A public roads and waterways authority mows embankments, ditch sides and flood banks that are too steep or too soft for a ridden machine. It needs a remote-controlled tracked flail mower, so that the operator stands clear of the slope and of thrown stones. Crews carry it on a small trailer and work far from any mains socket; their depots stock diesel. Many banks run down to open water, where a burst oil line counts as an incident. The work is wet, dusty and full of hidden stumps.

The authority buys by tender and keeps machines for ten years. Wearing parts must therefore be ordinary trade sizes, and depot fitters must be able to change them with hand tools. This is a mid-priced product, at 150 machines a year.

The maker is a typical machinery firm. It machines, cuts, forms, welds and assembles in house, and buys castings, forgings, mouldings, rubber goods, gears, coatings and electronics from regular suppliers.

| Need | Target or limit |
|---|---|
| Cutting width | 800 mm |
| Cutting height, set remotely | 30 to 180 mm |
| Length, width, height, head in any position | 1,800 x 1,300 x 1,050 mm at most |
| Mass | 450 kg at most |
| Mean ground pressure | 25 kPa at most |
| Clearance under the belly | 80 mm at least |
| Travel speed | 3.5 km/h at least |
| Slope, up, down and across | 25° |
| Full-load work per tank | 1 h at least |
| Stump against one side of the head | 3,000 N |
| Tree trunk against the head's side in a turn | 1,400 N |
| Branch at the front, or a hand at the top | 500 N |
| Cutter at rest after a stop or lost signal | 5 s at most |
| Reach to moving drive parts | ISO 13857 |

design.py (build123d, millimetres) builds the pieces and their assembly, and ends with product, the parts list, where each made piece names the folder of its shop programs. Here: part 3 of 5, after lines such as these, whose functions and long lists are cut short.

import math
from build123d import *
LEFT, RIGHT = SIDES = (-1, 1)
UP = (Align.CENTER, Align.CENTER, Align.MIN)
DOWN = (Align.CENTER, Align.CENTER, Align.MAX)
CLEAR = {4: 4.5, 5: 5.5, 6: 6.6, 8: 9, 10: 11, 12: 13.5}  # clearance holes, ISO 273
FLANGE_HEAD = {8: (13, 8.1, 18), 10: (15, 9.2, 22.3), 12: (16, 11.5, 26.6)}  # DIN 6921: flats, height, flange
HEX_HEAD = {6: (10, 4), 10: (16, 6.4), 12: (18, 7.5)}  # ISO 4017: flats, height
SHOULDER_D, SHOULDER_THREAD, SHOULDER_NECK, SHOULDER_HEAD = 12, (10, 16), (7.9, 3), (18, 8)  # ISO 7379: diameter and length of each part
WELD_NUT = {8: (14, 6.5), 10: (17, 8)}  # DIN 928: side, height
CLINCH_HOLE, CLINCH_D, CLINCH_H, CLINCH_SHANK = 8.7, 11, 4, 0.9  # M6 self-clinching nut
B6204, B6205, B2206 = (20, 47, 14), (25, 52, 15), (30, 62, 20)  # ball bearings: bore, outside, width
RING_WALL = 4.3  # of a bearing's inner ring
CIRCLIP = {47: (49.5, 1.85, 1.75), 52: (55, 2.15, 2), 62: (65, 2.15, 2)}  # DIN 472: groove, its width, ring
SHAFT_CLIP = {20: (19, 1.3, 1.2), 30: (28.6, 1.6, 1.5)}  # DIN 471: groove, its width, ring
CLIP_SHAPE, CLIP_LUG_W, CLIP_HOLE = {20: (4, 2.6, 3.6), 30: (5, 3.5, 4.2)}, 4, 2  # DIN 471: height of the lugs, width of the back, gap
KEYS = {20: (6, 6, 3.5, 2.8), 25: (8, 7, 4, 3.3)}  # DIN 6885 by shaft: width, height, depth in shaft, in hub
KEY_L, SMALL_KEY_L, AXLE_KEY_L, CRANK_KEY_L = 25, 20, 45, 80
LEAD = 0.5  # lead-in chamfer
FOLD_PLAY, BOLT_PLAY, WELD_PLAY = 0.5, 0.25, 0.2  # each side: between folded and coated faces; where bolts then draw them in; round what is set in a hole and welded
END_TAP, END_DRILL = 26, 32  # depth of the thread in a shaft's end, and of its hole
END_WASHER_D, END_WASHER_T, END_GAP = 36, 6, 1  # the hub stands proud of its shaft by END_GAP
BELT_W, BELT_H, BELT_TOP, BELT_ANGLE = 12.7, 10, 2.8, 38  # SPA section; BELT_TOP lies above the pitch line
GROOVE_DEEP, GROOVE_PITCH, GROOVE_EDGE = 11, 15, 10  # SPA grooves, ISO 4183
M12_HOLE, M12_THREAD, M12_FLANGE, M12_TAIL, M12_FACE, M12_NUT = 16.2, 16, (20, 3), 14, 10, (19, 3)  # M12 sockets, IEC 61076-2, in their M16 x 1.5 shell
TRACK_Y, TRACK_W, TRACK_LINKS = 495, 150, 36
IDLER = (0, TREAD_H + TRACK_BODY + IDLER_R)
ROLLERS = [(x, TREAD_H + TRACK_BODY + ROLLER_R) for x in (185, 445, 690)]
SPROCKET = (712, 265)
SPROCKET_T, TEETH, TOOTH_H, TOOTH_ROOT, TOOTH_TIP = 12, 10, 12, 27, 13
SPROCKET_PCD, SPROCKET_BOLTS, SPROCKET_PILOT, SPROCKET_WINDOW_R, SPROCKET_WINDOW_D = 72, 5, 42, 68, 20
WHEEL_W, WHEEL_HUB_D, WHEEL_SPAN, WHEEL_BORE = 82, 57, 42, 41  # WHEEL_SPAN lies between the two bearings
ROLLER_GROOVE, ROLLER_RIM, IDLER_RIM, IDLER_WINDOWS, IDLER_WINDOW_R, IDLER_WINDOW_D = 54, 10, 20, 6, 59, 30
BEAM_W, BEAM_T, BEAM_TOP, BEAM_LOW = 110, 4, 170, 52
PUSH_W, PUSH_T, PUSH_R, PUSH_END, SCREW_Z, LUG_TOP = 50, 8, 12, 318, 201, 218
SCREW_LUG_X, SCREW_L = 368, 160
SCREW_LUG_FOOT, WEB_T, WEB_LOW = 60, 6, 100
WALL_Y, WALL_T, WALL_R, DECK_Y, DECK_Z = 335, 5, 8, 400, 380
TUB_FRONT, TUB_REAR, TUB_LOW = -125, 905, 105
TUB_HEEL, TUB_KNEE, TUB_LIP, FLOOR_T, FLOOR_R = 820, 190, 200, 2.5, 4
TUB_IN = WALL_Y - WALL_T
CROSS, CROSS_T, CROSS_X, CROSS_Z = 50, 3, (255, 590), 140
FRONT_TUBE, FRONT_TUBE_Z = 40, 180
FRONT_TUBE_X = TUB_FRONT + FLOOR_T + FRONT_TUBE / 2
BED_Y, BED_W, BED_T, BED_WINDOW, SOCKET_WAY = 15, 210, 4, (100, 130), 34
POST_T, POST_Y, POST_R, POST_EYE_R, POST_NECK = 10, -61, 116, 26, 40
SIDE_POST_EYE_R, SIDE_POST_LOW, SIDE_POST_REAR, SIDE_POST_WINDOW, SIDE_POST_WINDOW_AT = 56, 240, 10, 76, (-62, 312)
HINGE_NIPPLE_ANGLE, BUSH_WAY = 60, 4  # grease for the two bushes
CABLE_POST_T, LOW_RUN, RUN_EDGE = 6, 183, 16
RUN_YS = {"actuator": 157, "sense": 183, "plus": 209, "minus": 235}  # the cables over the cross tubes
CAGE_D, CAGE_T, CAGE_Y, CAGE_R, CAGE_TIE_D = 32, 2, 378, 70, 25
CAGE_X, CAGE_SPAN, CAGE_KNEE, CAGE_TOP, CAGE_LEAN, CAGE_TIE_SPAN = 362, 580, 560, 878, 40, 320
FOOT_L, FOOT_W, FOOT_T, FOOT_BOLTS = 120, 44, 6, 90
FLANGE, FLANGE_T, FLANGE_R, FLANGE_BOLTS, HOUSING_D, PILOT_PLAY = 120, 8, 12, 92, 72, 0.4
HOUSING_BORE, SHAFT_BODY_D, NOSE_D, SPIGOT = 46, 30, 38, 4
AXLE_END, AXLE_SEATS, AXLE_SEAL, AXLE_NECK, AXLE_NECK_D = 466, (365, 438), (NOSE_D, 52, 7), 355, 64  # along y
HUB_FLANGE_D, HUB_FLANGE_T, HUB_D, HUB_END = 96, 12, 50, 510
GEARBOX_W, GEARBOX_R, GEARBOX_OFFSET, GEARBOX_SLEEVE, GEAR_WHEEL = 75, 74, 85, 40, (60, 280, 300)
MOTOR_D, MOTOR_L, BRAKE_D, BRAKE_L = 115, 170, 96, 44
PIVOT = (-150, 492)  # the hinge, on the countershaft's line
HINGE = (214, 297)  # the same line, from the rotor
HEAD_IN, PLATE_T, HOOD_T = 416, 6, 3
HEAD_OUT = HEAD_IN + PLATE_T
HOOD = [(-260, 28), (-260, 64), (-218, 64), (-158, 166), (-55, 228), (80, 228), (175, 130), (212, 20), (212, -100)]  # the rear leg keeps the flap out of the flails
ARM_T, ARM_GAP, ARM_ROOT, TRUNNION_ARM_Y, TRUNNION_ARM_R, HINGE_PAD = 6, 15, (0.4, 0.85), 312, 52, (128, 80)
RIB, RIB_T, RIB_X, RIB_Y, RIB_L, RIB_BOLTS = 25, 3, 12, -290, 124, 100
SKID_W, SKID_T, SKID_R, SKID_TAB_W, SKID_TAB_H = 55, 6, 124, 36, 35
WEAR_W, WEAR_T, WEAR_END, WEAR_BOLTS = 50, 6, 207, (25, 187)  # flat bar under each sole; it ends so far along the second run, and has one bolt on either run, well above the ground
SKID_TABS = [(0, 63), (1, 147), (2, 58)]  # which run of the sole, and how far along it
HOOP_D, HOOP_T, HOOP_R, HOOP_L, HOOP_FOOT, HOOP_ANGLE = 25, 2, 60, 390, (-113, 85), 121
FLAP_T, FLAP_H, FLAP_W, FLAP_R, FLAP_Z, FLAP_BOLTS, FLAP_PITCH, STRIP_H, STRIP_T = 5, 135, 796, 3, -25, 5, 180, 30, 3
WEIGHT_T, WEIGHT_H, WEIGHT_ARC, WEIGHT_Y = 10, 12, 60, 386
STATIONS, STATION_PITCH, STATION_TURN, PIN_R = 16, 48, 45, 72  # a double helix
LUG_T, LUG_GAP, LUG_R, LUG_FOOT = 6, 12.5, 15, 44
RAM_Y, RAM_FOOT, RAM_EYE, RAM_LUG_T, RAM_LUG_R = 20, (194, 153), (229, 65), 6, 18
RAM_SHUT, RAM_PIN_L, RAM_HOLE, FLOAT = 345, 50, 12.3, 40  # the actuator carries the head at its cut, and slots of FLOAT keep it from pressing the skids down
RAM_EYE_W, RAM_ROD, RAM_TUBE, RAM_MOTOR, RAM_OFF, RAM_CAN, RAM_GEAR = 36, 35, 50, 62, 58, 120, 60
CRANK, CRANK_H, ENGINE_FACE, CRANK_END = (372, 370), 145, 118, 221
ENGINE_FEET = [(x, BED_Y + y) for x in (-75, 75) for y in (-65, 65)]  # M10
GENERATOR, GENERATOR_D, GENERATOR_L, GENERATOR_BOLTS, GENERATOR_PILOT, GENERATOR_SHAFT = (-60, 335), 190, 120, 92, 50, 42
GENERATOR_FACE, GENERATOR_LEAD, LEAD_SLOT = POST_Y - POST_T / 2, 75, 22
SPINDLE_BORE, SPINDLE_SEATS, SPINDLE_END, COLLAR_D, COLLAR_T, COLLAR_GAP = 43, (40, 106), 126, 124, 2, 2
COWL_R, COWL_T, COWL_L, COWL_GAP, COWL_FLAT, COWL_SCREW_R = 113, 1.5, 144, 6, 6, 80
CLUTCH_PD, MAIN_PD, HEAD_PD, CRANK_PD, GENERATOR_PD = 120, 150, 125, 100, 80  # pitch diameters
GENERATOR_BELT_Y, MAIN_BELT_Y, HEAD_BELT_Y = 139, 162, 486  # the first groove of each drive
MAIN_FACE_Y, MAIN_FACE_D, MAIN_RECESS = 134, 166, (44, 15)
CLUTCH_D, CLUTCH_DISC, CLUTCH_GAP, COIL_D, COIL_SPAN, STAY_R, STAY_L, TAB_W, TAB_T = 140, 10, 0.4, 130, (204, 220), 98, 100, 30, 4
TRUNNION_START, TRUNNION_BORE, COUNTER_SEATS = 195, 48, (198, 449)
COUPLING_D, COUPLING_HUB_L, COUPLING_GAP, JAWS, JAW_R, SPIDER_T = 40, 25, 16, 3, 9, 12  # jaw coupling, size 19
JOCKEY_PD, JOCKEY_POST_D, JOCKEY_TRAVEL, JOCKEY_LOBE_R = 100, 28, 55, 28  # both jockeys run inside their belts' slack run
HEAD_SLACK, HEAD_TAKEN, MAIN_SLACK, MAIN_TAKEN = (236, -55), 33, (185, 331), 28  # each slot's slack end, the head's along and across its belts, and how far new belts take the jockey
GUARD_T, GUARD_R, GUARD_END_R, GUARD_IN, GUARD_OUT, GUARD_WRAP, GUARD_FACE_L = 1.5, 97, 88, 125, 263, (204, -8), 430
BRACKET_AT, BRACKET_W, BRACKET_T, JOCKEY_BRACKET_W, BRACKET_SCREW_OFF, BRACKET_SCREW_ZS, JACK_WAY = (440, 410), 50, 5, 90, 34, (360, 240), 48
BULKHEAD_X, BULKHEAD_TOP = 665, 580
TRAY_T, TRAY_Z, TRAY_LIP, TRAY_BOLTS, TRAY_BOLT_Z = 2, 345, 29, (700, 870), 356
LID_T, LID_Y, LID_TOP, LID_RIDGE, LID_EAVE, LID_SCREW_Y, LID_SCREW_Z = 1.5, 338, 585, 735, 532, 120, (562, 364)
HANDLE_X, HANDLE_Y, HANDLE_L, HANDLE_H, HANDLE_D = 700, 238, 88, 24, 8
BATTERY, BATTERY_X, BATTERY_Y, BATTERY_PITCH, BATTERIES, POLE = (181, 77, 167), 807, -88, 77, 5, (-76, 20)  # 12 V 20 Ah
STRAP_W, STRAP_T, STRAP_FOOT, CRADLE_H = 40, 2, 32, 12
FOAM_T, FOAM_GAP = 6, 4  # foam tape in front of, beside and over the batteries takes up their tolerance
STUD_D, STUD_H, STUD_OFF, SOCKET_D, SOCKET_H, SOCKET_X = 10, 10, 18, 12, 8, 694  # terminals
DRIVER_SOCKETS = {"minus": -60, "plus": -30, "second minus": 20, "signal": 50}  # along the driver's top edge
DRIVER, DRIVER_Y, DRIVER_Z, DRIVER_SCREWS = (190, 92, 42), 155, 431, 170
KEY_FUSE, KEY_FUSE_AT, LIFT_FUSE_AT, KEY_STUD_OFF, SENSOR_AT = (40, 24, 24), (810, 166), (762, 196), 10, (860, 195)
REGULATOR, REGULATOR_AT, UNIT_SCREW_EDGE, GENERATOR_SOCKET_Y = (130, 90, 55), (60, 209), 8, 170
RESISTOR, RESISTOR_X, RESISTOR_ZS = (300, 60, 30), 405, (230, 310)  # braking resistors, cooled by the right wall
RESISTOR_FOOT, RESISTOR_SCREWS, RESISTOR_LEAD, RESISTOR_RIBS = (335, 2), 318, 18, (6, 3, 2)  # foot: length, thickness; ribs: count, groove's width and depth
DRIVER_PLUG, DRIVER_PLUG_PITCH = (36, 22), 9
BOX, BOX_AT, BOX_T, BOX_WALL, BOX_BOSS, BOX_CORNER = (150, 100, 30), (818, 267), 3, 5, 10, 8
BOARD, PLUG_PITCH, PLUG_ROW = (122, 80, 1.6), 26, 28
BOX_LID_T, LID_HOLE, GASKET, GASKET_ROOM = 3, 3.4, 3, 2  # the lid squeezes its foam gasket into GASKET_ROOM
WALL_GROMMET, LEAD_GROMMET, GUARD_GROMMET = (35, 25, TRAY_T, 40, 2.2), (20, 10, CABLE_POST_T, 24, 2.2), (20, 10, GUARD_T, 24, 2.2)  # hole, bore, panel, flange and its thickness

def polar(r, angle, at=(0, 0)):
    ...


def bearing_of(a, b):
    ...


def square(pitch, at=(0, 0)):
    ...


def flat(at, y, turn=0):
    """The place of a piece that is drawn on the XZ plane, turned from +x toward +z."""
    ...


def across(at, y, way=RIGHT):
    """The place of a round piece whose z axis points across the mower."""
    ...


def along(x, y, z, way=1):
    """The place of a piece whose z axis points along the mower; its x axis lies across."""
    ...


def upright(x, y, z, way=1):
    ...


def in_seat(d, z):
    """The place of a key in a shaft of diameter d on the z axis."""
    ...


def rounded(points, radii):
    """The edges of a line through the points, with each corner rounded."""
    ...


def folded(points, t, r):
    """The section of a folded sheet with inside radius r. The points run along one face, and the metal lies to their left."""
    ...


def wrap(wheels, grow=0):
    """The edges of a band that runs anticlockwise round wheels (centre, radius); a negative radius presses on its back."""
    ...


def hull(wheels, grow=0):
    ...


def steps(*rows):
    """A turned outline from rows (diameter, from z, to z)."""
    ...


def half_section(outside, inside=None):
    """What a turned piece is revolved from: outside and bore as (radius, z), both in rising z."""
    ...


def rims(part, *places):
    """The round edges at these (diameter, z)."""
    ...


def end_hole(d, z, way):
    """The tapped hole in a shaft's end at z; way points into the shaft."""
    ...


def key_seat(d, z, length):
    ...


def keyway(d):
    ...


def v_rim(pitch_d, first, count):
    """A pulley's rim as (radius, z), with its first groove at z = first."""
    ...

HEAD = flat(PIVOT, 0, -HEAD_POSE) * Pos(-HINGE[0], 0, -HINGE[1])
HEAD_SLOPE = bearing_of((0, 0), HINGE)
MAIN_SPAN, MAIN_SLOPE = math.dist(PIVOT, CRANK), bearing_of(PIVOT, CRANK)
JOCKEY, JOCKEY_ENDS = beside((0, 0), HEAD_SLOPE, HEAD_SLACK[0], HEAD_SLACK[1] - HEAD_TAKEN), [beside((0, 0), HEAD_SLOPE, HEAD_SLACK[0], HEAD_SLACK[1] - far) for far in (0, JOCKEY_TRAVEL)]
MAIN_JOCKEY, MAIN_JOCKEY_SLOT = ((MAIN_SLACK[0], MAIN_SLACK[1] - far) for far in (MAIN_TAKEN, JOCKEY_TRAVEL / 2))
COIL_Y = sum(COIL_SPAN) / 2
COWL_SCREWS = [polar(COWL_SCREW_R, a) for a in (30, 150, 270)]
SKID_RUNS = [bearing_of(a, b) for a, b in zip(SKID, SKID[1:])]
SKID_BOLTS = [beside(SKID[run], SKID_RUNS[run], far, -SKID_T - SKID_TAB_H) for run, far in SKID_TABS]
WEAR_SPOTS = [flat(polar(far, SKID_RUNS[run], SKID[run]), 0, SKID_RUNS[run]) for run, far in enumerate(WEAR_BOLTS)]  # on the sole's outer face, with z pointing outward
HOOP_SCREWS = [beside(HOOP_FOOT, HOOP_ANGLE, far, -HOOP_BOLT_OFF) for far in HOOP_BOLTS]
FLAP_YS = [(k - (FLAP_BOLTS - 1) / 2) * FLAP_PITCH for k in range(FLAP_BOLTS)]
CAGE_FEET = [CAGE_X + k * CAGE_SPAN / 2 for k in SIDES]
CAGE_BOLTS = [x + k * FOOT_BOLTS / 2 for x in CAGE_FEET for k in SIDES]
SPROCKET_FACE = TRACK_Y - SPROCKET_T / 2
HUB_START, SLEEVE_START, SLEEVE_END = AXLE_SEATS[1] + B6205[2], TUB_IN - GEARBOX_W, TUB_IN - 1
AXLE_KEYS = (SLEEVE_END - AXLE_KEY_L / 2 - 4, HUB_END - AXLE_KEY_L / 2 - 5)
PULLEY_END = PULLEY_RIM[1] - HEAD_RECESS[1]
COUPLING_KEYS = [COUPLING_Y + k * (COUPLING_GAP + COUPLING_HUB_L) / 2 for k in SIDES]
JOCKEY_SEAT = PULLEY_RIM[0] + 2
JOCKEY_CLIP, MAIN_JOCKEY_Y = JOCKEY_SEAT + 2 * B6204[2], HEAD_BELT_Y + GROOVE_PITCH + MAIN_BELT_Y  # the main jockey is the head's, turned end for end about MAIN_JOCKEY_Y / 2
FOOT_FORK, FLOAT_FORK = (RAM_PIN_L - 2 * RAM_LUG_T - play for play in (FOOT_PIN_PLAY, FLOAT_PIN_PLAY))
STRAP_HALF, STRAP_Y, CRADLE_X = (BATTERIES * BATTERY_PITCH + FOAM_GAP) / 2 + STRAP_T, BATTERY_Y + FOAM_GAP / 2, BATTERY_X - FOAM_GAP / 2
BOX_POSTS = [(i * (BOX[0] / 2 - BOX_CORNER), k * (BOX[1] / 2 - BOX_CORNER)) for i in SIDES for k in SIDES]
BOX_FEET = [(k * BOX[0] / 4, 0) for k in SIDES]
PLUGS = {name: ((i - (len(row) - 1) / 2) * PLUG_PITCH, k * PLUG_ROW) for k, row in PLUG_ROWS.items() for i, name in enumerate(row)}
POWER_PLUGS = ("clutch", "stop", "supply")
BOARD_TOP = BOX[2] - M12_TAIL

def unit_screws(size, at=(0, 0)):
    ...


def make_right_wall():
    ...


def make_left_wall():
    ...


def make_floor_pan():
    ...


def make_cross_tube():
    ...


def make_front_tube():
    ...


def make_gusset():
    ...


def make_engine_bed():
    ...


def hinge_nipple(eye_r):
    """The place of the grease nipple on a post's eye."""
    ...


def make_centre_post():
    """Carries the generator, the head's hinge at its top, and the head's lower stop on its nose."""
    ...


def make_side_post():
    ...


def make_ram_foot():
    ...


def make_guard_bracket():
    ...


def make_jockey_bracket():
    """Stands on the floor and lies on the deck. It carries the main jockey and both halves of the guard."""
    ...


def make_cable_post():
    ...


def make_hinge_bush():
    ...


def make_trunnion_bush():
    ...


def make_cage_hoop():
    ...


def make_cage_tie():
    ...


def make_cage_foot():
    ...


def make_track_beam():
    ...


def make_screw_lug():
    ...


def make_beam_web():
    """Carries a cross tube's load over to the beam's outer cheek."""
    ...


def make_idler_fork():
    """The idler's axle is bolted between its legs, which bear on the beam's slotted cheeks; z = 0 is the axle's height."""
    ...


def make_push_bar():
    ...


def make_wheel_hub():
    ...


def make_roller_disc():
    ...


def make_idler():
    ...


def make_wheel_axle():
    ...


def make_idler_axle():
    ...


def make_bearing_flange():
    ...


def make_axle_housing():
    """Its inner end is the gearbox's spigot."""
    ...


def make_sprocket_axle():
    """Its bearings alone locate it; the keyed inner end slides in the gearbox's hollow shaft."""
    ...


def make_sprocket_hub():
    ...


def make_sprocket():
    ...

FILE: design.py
def make_box_gasket():
    """Bought foam tape round the box's rim, at its free thickness."""
    with BuildPart() as gasket:
        with BuildSketch():
            RectangleRounded(*BOX[:2], BOX_CORNER)
            RectangleRounded(BOX[0] - 2 * GASKET, BOX[1] - 2 * GASKET, BOX_CORNER - GASKET, mode=Mode.SUBTRACT)
        extrude(amount=GASKET)
    return gasket.part


def make_box_lid():
    with BuildPart() as lid:
        with BuildSketch():
            RectangleRounded(*BOX[:2], BOX_CORNER)
            with Locations(*BOX_POSTS):
                Circle(LID_HOLE / 2, mode=Mode.SUBTRACT)
            with Locations(*PLUGS.values()):
                Circle(M12_HOLE / 2, mode=Mode.SUBTRACT)
        extrude(amount=BOX_LID_T)
    return lid.part


def make_control_board():
    """Hangs under the lid by its nine sockets."""
    with BuildPart() as board:
        Box(*BOARD, align=UP)
    return board.part


# ---------------------------------------------------------------- bought: standard parts
def hex_prism(flats, height):
    with BuildPart() as part:
        with BuildSketch():
            RegularPolygon(flats / 2, 6, major_radius=False)
        extrude(amount=height)
    return part.part


def hexagon(flats, height, bore=0):
    with BuildPart() as part:
        add(hex_prism(flats, height))
        Cone(0.48 * flats + 1.7 * height, 0.48 * flats, height, align=UP, mode=Mode.INTERSECT)
        if bore:
            Hole(bore / 2)
    return part.part


def make_hex_bolt(d, length):
    with BuildPart() as bolt:
        add(hexagon(*HEX_HEAD[d]))
        Cylinder(d / 2, length, align=DOWN)
    return bolt.part


def make_flange_bolt(d, length):
    flats, height, flange = FLANGE_HEAD[d]
    with BuildPart() as bolt:
        add(hexagon(flats, height))
        revolve(half_section([*steps((d, -length, 0), (flange, 0, 0.15 * d)), (flats / 2 - 1, 0.35 * d)]), Axis.Z)
    return bolt.part


def make_flange_nut(d):
    flats, _, flange = FLANGE_HEAD[d]
    with BuildPart() as nut:
        add(hexagon(flats, d))
        revolve(half_section([*steps((flange - 0.3, 0, 0.15 * d)), (flats / 2 - 1, 0.35 * d)]), Axis.Z)
        Hole(d / 2)
    return nut.part


def make_weld_nut(d):
    side, height = WELD_NUT[d]
    with BuildPart() as nut:
        Box(side, side, height, align=UP)
        Hole(d / 2)
    return nut.part


def make_lock_nut(flats, body, height):
    with BuildPart() as nut:
        add(hexagon(flats, body))
        Cylinder(flats / 2 - 0.5, height, align=UP)
        Hole(10 / 2)
    return nut.part


def make_round_screw(d, length, head, height):
    with BuildPart() as screw:
        revolve(half_section([*steps((d, -length, 0), (head, 0, height / 3)), (0.3 * head, height)]), Axis.Z)
        with BuildSketch(Plane.XY.offset(height)):
            RegularPolygon(0.3 * d, 6)
        extrude(amount=-0.6 * height, mode=Mode.SUBTRACT)
    return screw.part

def make_cap_screw(length):
    with BuildPart() as screw:  # ISO 4762 M5
        revolve(half_section(steps((5, -length, 0), (8.5, 0, 5))), Axis.Z)
        with BuildSketch(Plane.XY.offset(5)):
            RegularPolygon(2, 6, major_radius=False)
        extrude(amount=-2.7, mode=Mode.SUBTRACT)
    return screw.part


def make_sleeve(*rows, bore=0):
    """Any plain round bought part, from rows (diameter, from z, to z)."""
    with BuildPart() as part:
        revolve(half_section(steps(*rows), steps((bore, rows[0][1], rows[-1][2]))), Axis.Z)
    return part.part


def make_inner_ring(bearing):
    d, _, w = bearing
    with BuildPart() as ring:
        add(make_sleeve((d + 2 * RING_WALL, 0, w / 3), (d + 3 * RING_WALL, w / 3, 2 * w / 3), (d + 2 * RING_WALL, 2 * w / 3, w), bore=d))
        chamfer(rims(ring, (d, 0), (d, w)), LEAD)
    return ring.part


def make_outer_ring(bearing):
    d, outside, w = bearing
    land, race = d + 2 * RING_WALL + 0.1, (d + 3 * RING_WALL + 0.1, w / 3 - 0.05, 2 * w / 3 + 0.05)
    with BuildPart() as ring:
        revolve(half_section(steps((outside, 0, w)), steps((outside - 2 * RING_WALL, 0, 0.6), (land, 0.6, race[1]), race, (land, race[2], w - 0.6), (outside - 2 * RING_WALL, w - 0.6, w))), Axis.Z)
        chamfer(rims(ring, (outside, 0), (outside, w)), LEAD)
    return ring.part


def make_circlip(bore):
    groove, _, t = CIRCLIP[bore]
    with BuildPart() as ring:
        with BuildSketch():
            Circle(groove / 2)
            with Locations((0, -0.5)):
                Circle(groove / 2 - 4.2, mode=Mode.SUBTRACT)
            Rectangle(7.5, groove, align=(Align.CENTER, Align.MAX), mode=Mode.SUBTRACT)
        extrude(amount=t)
    return ring.part


def make_shaft_clip(d):
    (groove, _, t), (lug, back, gap) = SHAFT_CLIP[d], CLIP_SHAPE[d]
    r, aside = groove / 2, (gap + CLIP_LUG_W) / 2
    with BuildPart() as ring:
        with BuildSketch() as outline:
            with Locations((0, 0.2 * back)):
                Circle(r + 0.8 * back)
            with Locations(*((k * aside, -0.6 * r) for k in SIDES)):
                Rectangle(CLIP_LUG_W, r + lug, align=(Align.CENTER, Align.MAX))
            Circle(r + lug, mode=Mode.INTERSECT)
            Circle(r, mode=Mode.SUBTRACT)
            Rectangle(gap, r + 2 * lug, align=(Align.CENTER, Align.MAX), mode=Mode.SUBTRACT)
            fillet(outline.vertices(), 0.15 * back)
            with Locations(*((k * aside, -math.sqrt((r + lug - CLIP_HOLE) ** 2 - aside**2)) for k in SIDES)):
                Circle(CLIP_HOLE / 2, mode=Mode.SUBTRACT)
        extrude(amount=t)
    return ring.part


def make_shaft_seal(d, outside, w):
    with BuildPart() as seal:
        revolve(half_section(steps((outside, 0, w)), [(outside / 2 - 2, 0), (outside / 2 - 2, 5), (d / 2 + 3, 5), (d / 2 + 2, 1), (d / 2, 2), (d / 2 + 1.5, w)]), Axis.Z)
    return seal.part


def make_key(d, length):
    width, height, _, _ = KEYS[d]
    with BuildPart() as key:
        with BuildSketch():
            SlotOverall(length, width)
        extrude(amount=height)
        chamfer(key.edges().group_by(Axis.Z)[0] + key.edges().group_by(Axis.Z)[-1], 0.3)
    return key.part


def make_shoulder_screw(length):
    """The shoulder's end lies on z = 0."""
    (d, reach), (neck, relief), (head, height) = SHOULDER_THREAD, SHOULDER_NECK, SHOULDER_HEAD
    with BuildPart() as screw:
        revolve(half_section(steps((d, -reach, -relief), (neck, -relief, 0), (SHOULDER_D, 0, length), (head, length, length + height))), Axis.Z)
        chamfer(rims(screw, (d, -reach), (SHOULDER_D, 0), (head, length + height)), 0.4)
        with BuildSketch(Plane.XY.offset(length + height)):
            RegularPolygon(6 / 2, 6, major_radius=False)
        extrude(amount=-4.9, mode=Mode.SUBTRACT)
    return screw.part


def make_grommet(hole, bore, panel, flange, lip):
    with BuildPart() as grommet:
        add(make_sleeve((flange, -panel - lip, -panel), (hole, -panel, 0), (flange, 0, lip), bore=bore))
        fillet(rims(grommet, *((flange, z) for z in (-panel - lip, -panel, 0, lip))), 0.4 * lip)
        fillet(rims(grommet, (bore, -panel - lip), (bore, lip)), 0.2 * lip)
    return grommet.part


def make_m12_socket():
    """Stands on the board, with its flange under the lid."""
    (flange, t), top = M12_FLANGE, M12_TAIL + M12_FACE
    with BuildPart() as socket:
        revolve(half_section(steps((M12_THREAD, 0, M12_TAIL - t), (flange, M12_TAIL - t, M12_TAIL), (M12_THREAD, M12_TAIL, top))), Axis.Z)
        chamfer(rims(socket, (M12_THREAD, top)), 0.4)
        with BuildSketch(Plane.XY.offset(top)):
            Circle(12 / 2)
            Circle(8.4 / 2, mode=Mode.SUBTRACT)
        extrude(amount=-9, mode=Mode.SUBTRACT)
    return socket.part


def make_grease_nipple():
    with BuildPart() as nipple:
        add(hexagon(7, 3))
        revolve(half_section([*steps((6, -5.5, 0), (4.5, 0, 6)), (3.2, 7.5), (2, 10.5)]), Axis.Z)
    return nipple.part


def make_belt(wheels):
    """An SPA belt round wheels (centre, pitch radius)."""
    low = BELT_W / 2 - BELT_H * math.tan(math.radians(BELT_ANGLE / 2))
    with BuildPart() as belt:
        path = Plane.XZ * Wire(wrap(wheels))
        centre = Vector(wheels[0][0][0], 0, wheels[0][0][1])
        start = Plane.XZ * wrap(wheels)[0]
        with BuildSketch(Plane(start @ 0, x_dir=start @ 0 - centre, z_dir=start % 0)):
            Polygon((BELT_TOP, -BELT_W / 2), (BELT_TOP, BELT_W / 2), (BELT_TOP - BELT_H, low), (BELT_TOP - BELT_H, -low), align=None)
        sweep(path=path)
    return belt.part


def jaws(count, start, length):
    with BuildPart() as part:
        with BuildSketch(Plane.XY.offset(start)):
            with PolarLocations(0, count, 90 / JAWS):
                Polygon((0, 0), *(polar(COUPLING_D, k * 45 / JAWS) for k in SIDES), align=None)
            Circle(COUPLING_D / 2, mode=Mode.INTERSECT)
            Circle(JAW_R, mode=Mode.SUBTRACT)
        extrude(amount=length)
    return part.part


def make_coupling_hub():
    """z = 0 is the coupling's middle, and the hub lies toward +z."""
    start = COUPLING_GAP / 2
    with BuildPart() as hub:
        add(make_sleeve((COUPLING_D, start, start + COUPLING_HUB_L), bore=B6204[0]))
        add(keyway(B6204[0]), mode=Mode.SUBTRACT)
        with Locations(along(COUPLING_D / 2, 0, start + COUPLING_HUB_L / 2)):
            Hole(6 / 2, COUPLING_D / 2)  # M6 set screw, on the key
        add(jaws(JAWS, -SPIDER_T / 2, start + SPIDER_T / 2))
    return hub.part


def make_spider():
    with BuildPart() as spider:
        add(make_sleeve((COUPLING_D - 1, -SPIDER_T / 2, SPIDER_T / 2), bore=JAW_R))
        add(jaws(2 * JAWS, -SPIDER_T / 2, SPIDER_T), mode=Mode.SUBTRACT)
    return spider.part


# ---------------------------------------------------------------- bought: engine, a 192F air-cooled diesel
# Its pieces have their origin on the crankshaft's axis, in the mower's middle plane.
CRANKCASE = [(-100, -CRANK_H + 16), (100, -CRANK_H + 16), (135, -60), (135, 110), (80, 165), (-150, 165), (-195, 110), (-195, -70), (-110, -95)]
FAN_COVER = [(-205, -130), (165, -130), (165, 130), (50, 189), (-135, 189), (-205, 110)]
FAN_Y, FAN_FACE, RECOIL_FACE, RECOIL_R = -85, -160, -226, (125, 98)
TANK, TANK_AT = (126, 246, 184), (-142, 0, 282)
BARREL, BARREL_AT, FINS, FIN_PITCH, ROCKER_TOP = (132, 140), (0, 10), 8, 11, 300
CLEANER_AT, CLEANER_D, CLEANER_Z, CLEANER_NECK, CLEANER_CAP_D, CLEANER_CAP_Z = (86, -236), 146, (146, 322), 46, 106, (388, 450)
SILENCER, SILENCER_AT, SHIELD_GAP = (120, 190, 135), (150, 22, 238), 14
FAN_DUCT, FAN_SCREWS, RECOIL_SCREWS = [(-105, 80), (-50, 155), (35, 155), (105, 80)], (-30, 70), 124
SHROUD, SHROUD_X = [(FAN_Y, 150), (FAN_Y, 216), (-135, 216), (-150, 150)], (-70, 70)  # (y, z), and from x to x
PUMP_AT, PUMP_PIPE = (-172, 10, 140), [(-35, 0), (-66, 0), (-66, 32), (-20, 32)]
STARTER_AT, STARTER_D, STARTER_Y, SOLENOID_R, LOOM_AT = (175, 30), 80, (-80, 80), 22, (60, -40)
SOLENOID_STUD = (STARTER_AT[0] + 5 + SOLENOID_R, 12, STARTER_AT[1] + STARTER_D / 2 + 16)  # plus is insulated, and minus lies on the body


def make_engine_block():
    with BuildPart() as block:
        with BuildSketch(Plane.XZ.offset(-ENGINE_FACE)) as outline:
            Polygon(*CRANKCASE, align=None)
            fillet(outline.vertices(), 25)
        extrude(amount=ENGINE_FACE - FAN_Y)
        with Locations((0, BED_Y, -CRANK_H)):
            Box(190, 170, 30, align=UP)
        with Locations(*((CRANKCASE[6][0], y, 20) for y in (-60, -10, 40, 100))):
            Box(16, 8, 150)  # ribs
        with Locations(PUMP_AT):
            Box(56, 70, 50)  # injection pump
        with Locations(*(along(PUMP_AT[0] - 28, PUMP_AT[1] + y, PUMP_AT[2], -1) for y in (-22, 22))):
            add(hex_prism(13, 8))  # its nuts
        pipe = Plane.YZ.offset(PUMP_AT[0] - 14) * Pos(*PUMP_AT[1:]) * Wire(rounded(PUMP_PIPE, [12, 12]))
        with BuildSketch(Plane(pipe @ 0, z_dir=pipe % 0)):
            Circle(3)
        sweep(path=pipe)  # delivery pipe
        with Locations((*BARREL_AT, CRANKCASE[4][1])):
            Cylinder(52, FINS * FIN_PITCH + 5, align=UP)
        for k in range(1, FINS + 1):
            with BuildSketch(Plane.XY.offset(CRANKCASE[4][1] + k * FIN_PITCH)):
                with Locations(BARREL_AT):
                    RectangleRounded(*BARREL, 20)
            extrude(amount=4)
        with BuildSketch(Plane.XY.offset(CRANKCASE[4][1] + FINS * FIN_PITCH + 4)):
            with Locations(BARREL_AT):
                RectangleRounded(BARREL[0] - 20, BARREL[1] - 20, 20)
        extrude(amount=ROCKER_TOP - CRANKCASE[4][1] - FINS * FIN_PITCH - 4, taper=8)
        with Locations(*((TANK_AT[0] + 20, y, CRANKCASE[4][1]) for y in (-40, 80))):
            Box(40, 24, TANK_AT[2] - TANK[2] / 2 - CRANKCASE[4][1], align=UP)  # tank brackets
        with Locations(along(CRANKCASE[2][0], *LOOM_AT)):
            Cylinder(SOCKET_D, SOCKET_H, align=UP)  # the loom's socket
        with Locations(across((0, 0), ENGINE_FACE)):
            Hole(35.1 / 2, 60)
        with Locations(*((x, y, -CRANK_H) for x, y in ENGINE_FEET)):
            Hole(10 / 2, END_TAP)
        with Locations(across((-STAY_R, 0), ENGINE_FACE)):
            Hole(10 / 2, END_TAP)
    return block.part


def make_crankshaft():
    shoulder = GENERATOR_BELT_Y - GROOVE_EDGE
    with BuildPart() as shaft:
        revolve(half_section(steps((35, ENGINE_FACE - 59, shoulder), (B6205[0], shoulder, CRANK_END))), Axis.Z)
        add([key_seat(B6205[0], (shoulder + CRANK_END) / 2, CRANK_KEY_L), end_hole(10, CRANK_END, -1)], mode=Mode.SUBTRACT)
    return shaft.part


def make_fan_cover():
    with BuildPart() as cover:
        with BuildSketch(Plane.XZ.offset(-FAN_Y)) as outline:
            Polygon(*FAN_COVER, align=None)
            fillet(outline.vertices(), 90)
        extrude(amount=FAN_Y - FAN_FACE)
        fillet(cover.edges().group_by(Axis.Y)[0], 24)
        with BuildSketch(Plane.XZ.offset(-FAN_FACE - 10)):  # the pressed duct that leads the air up to the cylinder
            Polygon(*FAN_DUCT[::-1], align=None)
            Circle(RECOIL_R[0] + 2, mode=Mode.SUBTRACT)
        extrude(amount=13)
        with BuildSketch(Plane.YZ.offset(SHROUD_X[0])) as shroud:  # and its hood beside the fins
            Polygon(*SHROUD, align=None)
            fillet(shroud.vertices().group_by(Axis.Y)[-1].sort_by(Axis.X)[0], 16)
        extrude(amount=SHROUD_X[1] - SHROUD_X[0])
        with Locations(*(along(FAN_COVER[0][0] + 10, FAN_Y - 15, z, -1) for z in FAN_SCREWS)):
            Cylinder(9, 12, align=UP)
            add(hex_prism(10, 17))
    return cover.part


def make_recoil_starter():
    deep = FAN_FACE - RECOIL_FACE
    with BuildPart() as recoil:
        revolve(half_section([(RECOIL_R[0], 0), (RECOIL_R[0], 4), (RECOIL_R[0] - 10, 4), (RECOIL_R[1], deep)]), Axis.Z)
        fillet(recoil.edges().group_by(Axis.Z)[-1], 10)
        with Locations((0, 0, deep / 2)):
            with PolarLocations(RECOIL_R[0] - 12, 24):
                Box(24, 8, deep / 2, mode=Mode.SUBTRACT)  # air slots
        with Locations((0, 0, deep)):
            Hole(46, 1.5)
        with Locations(Rot(0, 0, 157) * along(RECOIL_R[1] - 10, 0, deep - 22)):
            Cylinder(14, 42, align=UP)  # rope guide
        with PolarLocations(RECOIL_R[0] - 5, 3, RECOIL_SCREWS):
            add(hex_prism(8, 9))
    return recoil.part


def make_recoil_grip():
    with BuildPart() as grip:
        with Locations((0, 0, 26)):
            Box(24, 70, 16)
        fillet(grip.edges().filter_by(Axis.Y), 6)
        Cone(8, 11, 22, align=UP)
    return grip.part


def make_fuel_tank():
    with BuildPart() as tank:
        Box(*TANK)
        fillet(tank.edges(), 16)
        with Locations((0, 0, TANK[2] / 2)):
            Cylinder(32, 10, align=UP)  # filler cap
    return tank.part


def make_air_cleaner():
    (low, top), (cap_low, cap_top), r = CLEANER_Z, CLEANER_CAP_Z, CLEANER_D / 2
    clamp = (low + top) / 2 - 4
    with BuildPart() as cleaner:
        outside = [(r - 8, low), (r - 2, low + 6), (r - 2, clamp - 4), (r + 1, clamp - 4), (r + 1, clamp + 4), (r - 1, clamp + 4), (r - 1, top - 6), (r - 8, top)]
        outside += steps((CLEANER_NECK, top, cap_low), (CLEANER_CAP_D, cap_low, cap_top - 18), (CLEANER_CAP_D + 4, cap_top - 18, cap_top - 4)) + [(CLEANER_CAP_D / 2 - 6, cap_top), *steps((22, cap_top, cap_top + 16))]
        revolve(half_section(outside), Axis.Z)
        with Locations((0, 0, clamp - 22)):
            with PolarLocations(r + 1, 3, -100):
                Box(10, 14, 70)  # clips of the oil bowl
        with Locations(across((-45, top - 60), 0)):
            Cylinder(24, BARREL_AT[1] - BARREL[1] / 2 - CLEANER_AT[1], align=UP)  # intake pipe
        with Locations(across((-45, top - 60), r)):
            Cylinder(34, 12, align=UP)  # its flange
    return cleaner.part


def make_silencer():
    with BuildPart() as silencer:
        Box(*SILENCER)
        fillet(silencer.edges().filter_by(Axis.Y), 40)
        with Locations(along(BARREL[0] / 2 - SILENCER_AT[0], 0, 0)):
            Cylinder(20, SILENCER[0] / 2, align=UP)
        with Locations(across((0, 0), SILENCER[1] / 2)):
            Cylinder(16, 45, align=UP)  # tail pipe
            Cylinder(14, 45, align=UP, mode=Mode.SUBTRACT)
    return silencer.part


def make_heat_shield():
    """Stands off the silencer's top and back on four studs, with air between."""
    x, y, z = (size / 2 for size in SILENCER)
    with BuildPart() as shield:
        with BuildSketch(Plane.XZ):
            add(folded([(-x + 10, z + SHIELD_GAP), (x + SHIELD_GAP, z + SHIELD_GAP), (x + SHIELD_GAP, -z - 10)], 1, 40 + SHIELD_GAP))
        extrude(amount=y, both=True)
        with Locations((-x / 3, 0, z + SHIELD_GAP)):
            with GridLocations(0, 16, 1, 9):
                Box(40, 6, 4, mode=Mode.SUBTRACT)
        with Locations(*(place for k in SIDES for place in (Pos(0, k * (y - 14), z), along(x, k * (y - 14), 0)))):
            Cylinder(6, SHIELD_GAP + 4, align=UP)
    return shield.part


def make_starter():
    with BuildPart() as starter:
        revolve(half_section(steps((STARTER_D, *STARTER_Y))), Axis.Z)
        with Locations((5, -STARTER_D / 2 - 16, STARTER_Y[0])):
            Cylinder(SOLENOID_R, 110, align=UP)  # solenoid
    return starter.part


def make_clutch_hub():
    """The keyed sleeve with the rotor, against which the coil draws the drum's armature."""
    start, disc = GENERATOR_BELT_Y + GROOVE_EDGE, COIL_SPAN[0] - CLUTCH_DISC
    with BuildPart() as hub:
        add(make_sleeve((40, start, disc), (CLUTCH_D, disc, COIL_SPAN[0] - CLUTCH_GAP), (40, COIL_SPAN[0] - CLUTCH_GAP, COIL_SPAN[1] + 0.1), (46, COIL_SPAN[1] + 0.1, CRANK_END + END_GAP), bore=B6205[0]))
        add(keyway(B6205[0]), mode=Mode.SUBTRACT)
    return hub.part


def make_clutch_coil():
    """The field and the brake, which stand still. The stay passes loosely through their tab ahead of the crankshaft, inside the loops of all three belts."""
    with BuildPart() as coil:
        add(make_sleeve((COIL_D, *COIL_SPAN), bore=40.1))
        with BuildSketch(Plane.XY.offset(COIL_SPAN[0] + TAB_T)):
            with Locations((TAB_W - STAY_R, 0)):
                SlotCenterToCenter(2 * TAB_W, TAB_W)
            with Locations((-STAY_R, 0)):
                Circle(SHOULDER_D / 2 + FOLD_PLAY, mode=Mode.SUBTRACT)
        extrude(amount=TAB_T)
        with Locations(across((0, COIL_Y), COIL_D / 2)):
            Cylinder(SOCKET_D / 2, 2 * SOCKET_H)  # the lead's socket
    return coil.part


def make_clutch_drum():
    rim, end = v_rim(CLUTCH_PD, MAIN_BELT_Y, 2), COIL_SPAN[0] - CLUTCH_DISC
    with BuildPart() as drum:
        revolve(half_section(rim + steps((CLUTCH_D, rim[-1][1], end)), steps((40, rim[0][1], end))), Axis.Z)
    return drum.part


# ---------------------------------------------------------------- bought: drives and electrics
def make_gearbox():
    with BuildPart() as case:
        with BuildSketch(Plane.XY.offset(TUB_IN - GEARBOX_W)):
            add(hull([((0, 0), GEARBOX_R), ((GEARBOX_OFFSET, 0), MOTOR_D / 2 + 4)]))
        extrude(amount=GEARBOX_W)
        chamfer(case.edges().group_by(Axis.Z)[0], 6)
        Hole((GEARBOX_SLEEVE + 0.1) / 2, TUB_IN)
        add(make_sleeve((GEAR_WHEEL[0] + 1, GEAR_WHEEL[1] - 0.1, GEAR_WHEEL[2] + 0.1)), mode=Mode.SUBTRACT)
        with Locations((0, 0, TUB_IN)):
            Hole((HOUSING_D + 0.06) / 2, SPIGOT + 1)
        with Locations(*((*p, TUB_IN) for p in square(FLANGE_BOLTS))):
            Hole(10 / 2, END_TAP)
    return case.part


def make_gearbox_output():
    with BuildPart() as sleeve:
        add(make_sleeve((GEARBOX_SLEEVE, SLEEVE_START, GEAR_WHEEL[1]), GEAR_WHEEL, (GEARBOX_SLEEVE, GEAR_WHEEL[2], SLEEVE_END), bore=B6205[0]))
        add(keyway(B6205[0]), mode=Mode.SUBTRACT)
    return sleeve.part


def motor_can(d, end, length, ribs, socket):
    """A ribbed can on the gearbox's input axis, with its socket facing forward."""
    with BuildPart() as can:
        with Locations((0, 0, end)):
            Cylinder(d / 2, length, align=DOWN)
        with Locations((0, 0, end - length / 2)):
            with PolarLocations(d / 2, ribs, 180 / ribs):
                Box(6, 5, length - 20, mode=Mode.SUBTRACT)
        with Locations((-d / 2, 0, socket)):
            Box(10, 24, 30)
    return can.part


def make_track_motor():
    return motor_can(MOTOR_D, TUB_IN - GEARBOX_W, MOTOR_L, 16, DRIVER_Y)


def make_motor_brake():
    return motor_can(BRAKE_D, TUB_IN - GEARBOX_W - MOTOR_L, BRAKE_L, 4, SLEEVE_START - MOTOR_L - BRAKE_L / 2)


def make_generator():
    bosses = COWL_GAP + COWL_L - COWL_T
    with BuildPart() as body:  # z = 0 is its flange, and the body lies toward +z
        Cylinder(GENERATOR_D / 2, GENERATOR_L, align=UP)
        with Locations((0, 0, GENERATOR_L / 2)):
            with PolarLocations(GENERATOR_D / 2, 24):
                Box(12, 10, GENERATOR_L - 30, mode=Mode.SUBTRACT)
        Cylinder(60, bosses - 8, align=UP)  # fan
        with Locations(*COWL_SCREWS):
            Cylinder(8, bosses, align=UP)
        with Locations(*((*p, bosses) for p in COWL_SCREWS)):
            Hole(6 / 2, 14)
        with Locations(*square(GENERATOR_BOLTS)):
            Hole(8 / 2, 18)
        Cylinder((GENERATOR_PILOT - 0.04) / 2, POST_T + SPIGOT, align=DOWN)
        Hole(25.1 / 2, 60)
    return body.part


def make_generator_shaft():
    end = GENERATOR_FACE + GENERATOR_SHAFT
    with BuildPart() as shaft:
        revolve(half_section(steps((25, GENERATOR_FACE - 59, end - COUPLING_HUB_L), (B6204[0], end - COUPLING_HUB_L, end))), Axis.Z)
        add(key_seat(B6204[0], COUPLING_KEYS[0], SMALL_KEY_L), mode=Mode.SUBTRACT)
    return shaft.part


def make_ram_housing():
    low, top = RAM_EYE_W / 2 + 4, RAM_SHUT - FLOAT - RAM_LUG_R - 6
    with BuildPart() as housing:
        with BuildSketch(Plane.XY.offset(low)):
            with Locations((-RAM_OFF / 2, 0)):
                SlotCenterToCenter(RAM_OFF, RAM_MOTOR + 6)
        extrude(amount=RAM_GEAR)
        Box(RAM_EYE_W, RAM_EYE_W, low, align=UP)
        Cylinder(RAM_EYE_W / 2, RAM_EYE_W, rotation=(90, 0, 0))
        with Locations((0, 0, low)):
            Cylinder(RAM_TUBE / 2, top - low, align=UP)
            with Locations((-RAM_OFF, 0, RAM_GEAR)):
                Cylinder(RAM_MOTOR / 2 - 2, RAM_CAN, align=UP)
        with Locations((0, 0, low + RAM_GEAR / 2 - 2)):
            Cylinder(RAM_ROD / 2 + 0.15, RAM_SHUT, align=UP, mode=Mode.SUBTRACT)
        with Locations(across((0, 0), 0)):
            Hole(RAM_HOLE / 2, RAM_EYE_W)
    return housing.part


def make_ram_rod():
    with BuildPart() as rod:
        revolve(half_section(steps((RAM_ROD, RAM_EYE_W / 2 + 4 + RAM_GEAR / 2, RAM_SHUT + RAM_ROD / 2))), Axis.Z)
        with Locations(across((0, RAM_SHUT), 0)):
            Hole(RAM_HOLE / 2, RAM_ROD)
    return rod.part


def socket_z(size):
    """How far an electric unit's sockets lie from its mounting face."""
    return min(size[2] / 2 + SOCKET_D / 2, size[2] - SOCKET_D / 2 - 1)


def make_unit(size, studs=(), sockets=(), screws=None, d=5, fins=0):
    """An electric unit on its mounting face z = 0, with tapped holes in that face, terminal studs on top and sockets in its long sides."""
    with BuildPart() as unit:
        Box(*size, align=UP)
        fillet(unit.edges().filter_by(Axis.Z), 4)
        if fins:
            with Locations((0, 0, size[2])):
                with GridLocations(0, size[1] / (fins + 1), 1, fins):
                    Box(size[0], size[1] / (fins + 1) / 2, 16, mode=Mode.SUBTRACT)
        for at in studs:
            with Locations((*at, size[2])):
                Cylinder(STUD_D / 2, STUD_H, align=UP)
        for x, y in sockets:
            with Locations(across((x, socket_z(size)), y, math.copysign(1, y))):
                Cylinder(SOCKET_D / 2, SOCKET_H, align=UP)
        for at in screws or unit_screws(size):
            with Locations(at):
                Hole(d / 2, 12)
    return unit.part


def make_motor_driver():
    with BuildPart() as driver:
        add(make_unit(DRIVER, sockets=[(x, DRIVER[1] / 2) for x in DRIVER_SOCKETS.values()], screws=[(k * DRIVER_SCREWS / 2, 0) for k in SIDES], d=6, fins=7))
        with Locations(across((0, socket_z(DRIVER) - DRIVER_PLUG_PITCH / 2), -DRIVER[1] / 2, LEFT)):
            Box(*DRIVER_PLUG, SOCKET_H, align=UP)  # phases, Hall sensors, brake and braking resistor
    return driver.part


def make_resistor():
    (length, t), (count, width, deep) = RESISTOR_FOOT, RESISTOR_RIBS
    with BuildPart() as resistor:
        Box(*RESISTOR, align=UP)
        with Locations((0, 0, RESISTOR[2])):
            with GridLocations(0, RESISTOR[1] / (count + 1), 1, count):
                Box(length, width, deep, align=DOWN, mode=Mode.SUBTRACT)
        Box(length, RESISTOR[1], t, align=UP)
        with GridLocations(RESISTOR_SCREWS, 0, 2, 1):
            Hole(CLEAR[5] / 2)
        with Locations(along(RESISTOR[0] / 2, RESISTOR_LEAD, socket_z(RESISTOR))):
            Cylinder(SOCKET_D / 2, SOCKET_H, align=UP)  # the lead's gland
    return resistor.part


def make_battery():
    with BuildPart() as battery:
        Box(*BATTERY, align=UP)
        fillet(battery.edges(), 3)
        with Locations(*((POLE[0], k * POLE[1], BATTERY[2]) for k in SIDES)):
            Cylinder(STUD_D / 2, STUD_H, align=UP)
    return battery.part


def make_strap_pad():
    """Under the strap and down its right leg, at its free thickness; the batteries squeeze it by a third."""
    half, top = STRAP_HALF - STRAP_T, BATTERY[2] + FOAM_GAP + STRAP_T
    with BuildPart() as pad:
        with BuildSketch(Plane.YZ):
            add(folded([(half, BATTERY[2] / 2), (half, top), (2 * STRAP_T - half, top)], FOAM_T, 1))
        extrude(amount=STRAP_W / 2, both=True)
    return pad.part


def make_cradle_pad():
    with BuildPart() as pad:
        Box(2 * STRAP_HALF - 8 * STRAP_T, CRADLE_H - 2 * STRAP_T, FOAM_T, align=UP)
    return pad.part


def make_handle():
    with BuildPart() as handle:
        path = Plane.YZ * Wire(rounded([(-HANDLE_L / 2, 0), (-HANDLE_L / 2, HANDLE_H), (HANDLE_L / 2, HANDLE_H), (HANDLE_L / 2, 0)], [HANDLE_D] * 2))
        with BuildSketch():
            with Locations((0, -HANDLE_L / 2)):
                Circle(HANDLE_D / 2)
        sweep(path=path)
        with GridLocations(0, HANDLE_L, 1, 2):
            Hole(5 / 2, 12)
    return handle.part


SWITCH_DEEP, SWITCH_BLOCK = 47, (15, 15, 24)


def make_panel_switch(collar):
    """The fixed part of a 22 mm switch, with its contact block."""
    with BuildPart() as body:
        revolve(half_section(steps((22, SWITCH_BLOCK[2] - SWITCH_DEEP, 0), (29.5, 0, collar))), Axis.Z)
        with Locations((0, 0, -SWITCH_DEEP)):
            Box(*SWITCH_BLOCK, align=UP)
        with Locations((0, 0, collar)):
            Hole(19.2 / 2, collar - 2)
    return body.part


def make_stop_head():
    with BuildPart() as head:
        revolve(half_section(steps((19, 7, 20), (40, 20, 39))), Axis.Z)
        fillet(head.edges().group_by(Axis.Z)[-1], 9)
    return head.part


def make_switch_key():
    with BuildPart() as key:
        revolve(half_section(steps((19, 2, 11))), Axis.Z)
        with BuildSketch(Plane.XZ):
            with Locations((0, 25)):
                RectangleRounded(22, 30, 8)
        extrude(amount=1.2, both=True)
    return key.part


# ---------------------------------------------------------------- places
def each(name, *numbers):
    return [f"{name}-{n}" for n in numbers]


def upto(name, count):
    return each(name, *range(1, count + 1))


WHEELS = [(side, at) for side in SIDES for at in (IDLER, *ROLLERS)]  # idler and three rollers, left then right
WHEEL_PLACES = [across(at, side * TRACK_Y, side) for side, at in WHEELS]
IDLER_PLACES, ROLLER_PLACES = WHEEL_PLACES[::4], [place for k, place in enumerate(WHEEL_PLACES) if k % 4]
WHEEL_SEATS = [place * Pos(0, 0, z) for place in WHEEL_PLACES for z in (-WHEEL_SPAN / 2 - B6204[2], WHEEL_SPAN / 2)]
AXLES = [across(SPROCKET, 0, side) for side in SIDES]
ROTOR_ENDS = [HEAD * across((0, 0), 0, side) for side in SIDES]
COUNTER, JOCKEY_AXES = HEAD * across(HINGE, 0), [HEAD * across(JOCKEY, 0), across(MAIN_JOCKEY, MAIN_JOCKEY_Y, LEFT)]
JACKS = [(HEAD * flat(JOCKEY_ENDS[0], HEAD_OUT, HEAD_SLOPE), HEAD_TAKEN), (flat(MAIN_SLACK, GUARD_OUT) * Rot(0, 0, 180), MAIN_TAKEN)]
CRANK_AXIS, GENERATOR_AXIS, ENGINE = across(CRANK, 0), across(GENERATOR, 0), flat(CRANK, 0)
HEAD_HOUSINGS = [*ROTOR_ENDS, COUNTER]
FLAIL_STATIONS = [HEAD * flat((0, 0), (k - (STATIONS - 1) / 2) * STATION_PITCH, k // 2 * STATION_TURN + k % 2 * 180) for k in range(STATIONS)]
WEIGHT_PLACES = [FLAIL_STATIONS[end] * across((0, 0), side * (WEIGHT_Y - (STATIONS - 1) / 2 * STATION_PITCH)) * Rot(0, 0, k * 90) for side, end in zip(SIDES, (0, -1)) for k in SIDES]
SKID_TAB_PLACES = [HEAD * flat(at, side * (HEAD_OUT + SKID_T / 2), SKID_RUNS[run] + 180) for side in SIDES for at, (run, _) in zip(SKID_BOLTS, SKID_TABS)]
HOOP = HEAD * flat(HOOP_FOOT, 0, HOOP_ANGLE)
RAM_TOP = tuple((HEAD * flat(RAM_EYE, 0)).position)[::2]
RAM_OUT = math.dist(RAM_FOOT, RAM_TOP) - RAM_SHUT
RAM = flat(RAM_FOOT, RAM_Y, bearing_of(RAM_FOOT, RAM_TOP) - 90) * Rot(0, 0, 180)
RAM_PINS = [across(at, RAM_Y - fork / 2 - RAM_LUG_T) for at, fork in ((RAM_FOOT, FOOT_FORK), (RAM_TOP, FLOAT_FORK))]
GUARD = flat(PIVOT, 0, MAIN_SLOPE)
COWL_Y = GENERATOR_FACE - COWL_GAP - COWL_L
CONTROL = Pos(*BOX_AT, TRAY_Z)
SOCKET_PLACES = [CONTROL * Pos(*PLUGS[name], BOARD_TOP) for name in sorted(PLUGS, key=lambda name: name not in POWER_PLUGS)]
PANEL_X = BULKHEAD_X + TRAY_T
BATTERY_YS = [BATTERY_Y + (k - (BATTERIES - 1) / 2) * BATTERY_PITCH for k in range(BATTERIES)]
SHAFT_ENDS = [*(axle * Pos(0, 0, HUB_END) for axle in AXLES), ROTOR_ENDS[1] * Pos(0, 0, PULLEY_END), COUNTER * Pos(0, 0, PULLEY_END)]
SHAFT_ENDS += [HEAD * across(HINGE, MAIN_FACE_Y + MAIN_RECESS[1], LEFT), CRANK_AXIS * Pos(0, 0, CRANK_END + END_GAP), HEAD * across(HINGE, POST_Y + ARM_GAP / 2 + ARM_T)]
MAIN_WHEELS = [(PIVOT, MAIN_PD / 2), (MAIN_JOCKEY, JOCKEY_PD / 2), (CRANK, CLUTCH_PD / 2)]
HEAD_WHEELS = [((0, 0), HEAD_PD / 2), (JOCKEY, JOCKEY_PD / 2), (HINGE, HEAD_PD / 2)]
GENERATOR_WHEELS = [(GENERATOR, GENERATOR_PD / 2), (CRANK, CRANK_PD / 2)]

# Each through bolt: the place of its head, and the thickness that it clamps.
HOUSING_BOLTS = [(place * Pos(*p, HEAD_OUT + FLANGE_T), FLANGE_T + PLATE_T) for place in HEAD_HOUSINGS for p in square(FLANGE_BOLTS)]
SKID_FIXINGS = [(HEAD * across(at, side * (HEAD_OUT + SKID_T), side), SKID_T + PLATE_T) for side in SIDES for at in SKID_BOLTS]
HOOP_FIXINGS = [(HEAD * across(at, side * (HEAD_OUT + PLATE_T), side), 2 * PLATE_T) for side in SIDES for at in HOOP_SCREWS]
LEFT_NUTS, RIGHT_NUTS = ([(place, grip) for place, grip in HOUSING_BOLTS + SKID_FIXINGS + HOOP_FIXINGS if side * place.position.Y > 0] for side in SIDES)
FLAIL_FIXINGS = [(place * across((PIN_R, 0), -LUG_GAP / 2 - LUG_T, LEFT), LUG_GAP + 2 * LUG_T) for place in FLAIL_STATIONS]

FLAP_FIXINGS = [(HEAD * along(HOOD[-1][0] + FLAP_T + STRIP_T, y, FLAP_Z), STRIP_T + FLAP_T + HOOD_T) for y in FLAP_YS]
WEAR_FIXINGS = [(HEAD * Pos(0, side * (HEAD_IN + SKID_W / 2), 0) * spot * Pos(0, 0, WEAR_T), WEAR_T + SKID_T) for side in SIDES for spot in WEAR_SPOTS]
RIB_FIXINGS = [(HEAD * Pos(RIB_X + k * RIB_BOLTS / 2, RIB_Y, HOOD[4][1] + RIB_T), RIB_T + HOOD_T) for k in SIDES]
CAGE_FIXINGS = [(Pos(x, side * CAGE_Y, DECK_Z + FOOT_T), FOOT_T + WALL_T) for side in SIDES for x in CAGE_BOLTS]
TRAY_FIXINGS = [(across((x, TRAY_BOLT_Z), side * WALL_Y, side), WALL_T + BOLT_PLAY + TRAY_T) for side in SIDES for x in TRAY_BOLTS]
BOX_FIXINGS = [(CONTROL * upright(*p, -TRAY_T, -1), TRAY_T + BOX_T) for p in BOX_FEET]


def bolts(fixings, bolt):
    return [place * bolt for place, _ in fixings]


def nuts(fixings, nut):
    return [place * upright(0, 0, -grip, -1) * nut for place, grip in fixings]


def several(places, piece):
    return [place * piece for place in places]


if __name__ == "__main__":
    m8x16, m8x20, m8_nut = make_flange_bolt(8, 16), make_flange_bolt(8, 20), make_flange_nut(8)
    m10x20, m10x25, m10x30 = make_flange_bolt(10, 20), make_flange_bolt(10, 25), make_flange_bolt(10, 30)
    m6x8, m6x12, m5x10 = make_round_screw(6, 8, 10.5, 3.3), make_round_screw(6, 12, 10.5, 3.3), make_cap_screw(10)
    clinch_nut, m12_socket = make_sleeve((CLINCH_HOLE, -CLINCH_SHANK, 0), (CLINCH_D, 0, CLINCH_H), bore=6), make_m12_socket()
    inner_6204, outer_6204, inner_6205, outer_6205 = make_inner_ring(B6204), make_outer_ring(B6204), make_inner_ring(B6205), make_outer_ring(B6205)
    axle_seats = [axle * Pos(0, 0, z) for axle in AXLES for z in AXLE_SEATS]
    counter_seats = [COUNTER * Pos(0, 0, z) for z in COUNTER_SEATS]
    jockey_seats = [axis * Pos(0, 0, JOCKEY_SEAT + k * B6204[2]) for axis in JOCKEY_AXES for k in (0, 1)]
    spindle_seats = [GENERATOR_AXIS * Pos(0, 0, z) for z in SPINDLE_SEATS]
    key_top = B6204[0] / 2 - KEYS[20][2] + KEYS[20][1]
    tracks = [Pos(0, side * TRACK_Y, 0) for side in SIDES]
    recoil = ENGINE * across((0, 0), FAN_FACE, LEFT)
    small_fuse = make_unit(KEY_FUSE, [(k * KEY_STUD_OFF, 0) for k in SIDES])
    regulator_sockets = [(GENERATOR_SOCKET_Y - REGULATOR_AT[1], REGULATOR[1] / 2), *((RUN_YS[run] - REGULATOR_AT[1], -REGULATOR[1] / 2) for run in ("sense", "plus", "minus"))]

    assembly = Compound(children=[
        Location() * make_floor_pan(),  # Floor pan-1
        *several([along(TUB_REAR - FLOOR_T, k * LID_SCREW_Y, LID_SCREW_Z[1], -1) for k in SIDES], clinch_nut),  # Pan clinch nut
        Pos(0, -TUB_IN, 0) * make_left_wall(),  # Left wall-1
        Pos(0, TUB_IN, 0) * make_right_wall(),  # Right wall-1
        *several([flat((x, CROSS_Z), 0) for x in CROSS_X], make_cross_tube()),  # Cross tube
        flat((FRONT_TUBE_X, FRONT_TUBE_Z), 0) * make_front_tube(),  # Front tube-1
        *several([Pos(CROSS_X[1], 0, 0) * Rot(0, 0, turn) for turn in (180, 0)], make_gusset()),  # Gusset
        Pos(0, BED_Y, 0) * make_engine_bed(),  # Engine bed-1
        Pos(0, POST_Y, 0) * make_centre_post(),  # Centre post-1
        Pos(0, TUB_IN - POST_T / 2, 0) * make_side_post(),  # Side post-1
        *several([Pos(x, 0, 0) for x in CROSS_X], make_cable_post()),  # Cable post
        *several([along(x + CABLE_POST_T / 2, y, LOW_RUN) for x in CROSS_X for y in RUN_YS.values()], make_grommet(*LEAD_GROMMET)),  # Lead grommet
        *several([Pos(0, RAM_Y + k * (FOOT_FORK + RAM_LUG_T) / 2, 0) for k in SIDES], make_ram_foot()),  # Actuator foot
        Pos(BRACKET_AT[0], 0, 0) * make_guard_bracket(),  # Guard bracket-1
        Location() * make_jockey_bracket(),  # Jockey bracket-1
        across(PIVOT, POST_Y) * Rot(0, 0, -HINGE_NIPPLE_ANGLE) * make_hinge_bush(),  # Hinge bush-1
        across(PIVOT, TUB_IN - POST_T / 2, LEFT) * Rot(0, 0, HINGE_NIPPLE_ANGLE) * make_trunnion_bush(),  # Trunnion bush-1
        *several([Pos(0, y, 0) * hinge_nipple(r) for y, r in ((POST_Y, POST_EYE_R), (TUB_IN - POST_T / 2, SIDE_POST_EYE_R))], make_grease_nipple()),  # Hinge nipple
        *several([Pos(CAGE_X, side * CAGE_Y, 0) for side in SIDES], make_cage_hoop()),  # Cage hoop
        *several([flat((CAGE_X + k * CAGE_TIE_SPAN / 2, CAGE_TOP), 0) for k in SIDES], make_cage_tie()),  # Cage tie
        *several([Pos(x, side * CAGE_Y, DECK_Z) for side in SIDES for x in CAGE_FEET], make_cage_foot()),  # Cage foot
        *bolts(CAGE_FIXINGS, m8x20),  # Cage bolt
        *nuts(CAGE_FIXINGS, m8_nut),  # Cage nut

        *several(tracks, make_track_beam()),  # Track beam
        *several([track * Pos(x + (CROSS - WEB_T) / 2, 0, 0) for track in tracks for x in CROSS_X], make_beam_web()),  # Beam web
        *several([track * Pos(SCREW_LUG_X, 0, 0) for track in tracks], make_screw_lug()),  # Screw lug
        *several([track * flat(IDLER, 0) for track in tracks], make_idler_fork()),  # Idler fork
        *several(tracks, make_push_bar()),  # Push bar
        *several([track * along(SCREW_LUG_X + PUSH_T, 0, SCREW_Z) for track in tracks], make_hex_bolt(12, SCREW_L)),  # Tension screw
        *several([track * along(x, 0, SCREW_Z, way) for track in tracks for x, way in ((SCREW_LUG_X, -1), (PUSH_END, 1), (PUSH_END - PUSH_T, -1))], hexagon(18, 10.8, 12)),  # Tension nut
        *several(WHEEL_PLACES, make_wheel_hub()),  # Wheel hub
        *several(IDLER_PLACES, make_idler()),  # Idler
        *several([place * Pos(0, 0, k * (ROLLER_GROOVE + ROLLER_RIM) / 2) for place in ROLLER_PLACES for k in SIDES], make_roller_disc()),  # Roller disc
        *several(IDLER_PLACES, make_idler_axle()),  # Idler axle
        *several(ROLLER_PLACES, make_wheel_axle()),  # Wheel axle
        *several(WHEEL_SEATS, inner_6204),  # Wheel bearing inner
        *several(WHEEL_SEATS, outer_6204),  # Wheel bearing outer
        *several([place * Pos(0, 0, WHEEL_SPAN / 2 + B6204[2]) for place in WHEEL_PLACES], make_circlip(B6204[1])),  # Wheel circlip
        *several([place * upright(0, 0, k * BEAM_W / 2, k) for place in WHEEL_PLACES for k in SIDES], make_flange_bolt(12, 25)),  # Axle bolt
        *several(AXLES, make_axle_housing()),  # Axle housing
        *several([axle * Pos(0, 0, WALL_Y) for axle in AXLES], make_bearing_flange()),  # Axle flange
        *several(AXLES, make_sprocket_axle()),  # Sprocket axle
        *several(axle_seats, inner_6205),  # Axle bearing inner
        *several(axle_seats, outer_6205),  # Axle bearing outer
        *several([axle * Pos(0, 0, HUB_START) for axle in AXLES], make_circlip(B6205[1])),  # Axle circlip
        *several([axle * Pos(0, 0, AXLE_END - AXLE_SEAL[2]) for axle in AXLES], make_shaft_seal(*AXLE_SEAL)),  # Axle seal
        *several([axle * in_seat(25, z) for axle in AXLES for z in AXLE_KEYS], make_key(25, AXLE_KEY_L)),  # Axle key
        *several(AXLES, make_sprocket_hub()),  # Sprocket hub
        *several([axle * Pos(0, 0, SPROCKET_FACE) for axle in AXLES], make_sprocket()),  # Sprocket
        *several([axle * Pos(*polar(SPROCKET_PCD / 2, k * 360 / SPROCKET_BOLTS), SPROCKET_FACE + SPROCKET_T) for axle in AXLES for k in range(SPROCKET_BOLTS)], m10x25),  # Sprocket bolt
        *several(AXLES, make_gearbox()),  # Gearbox
        *several(AXLES, make_gearbox_output()),  # Gearbox output
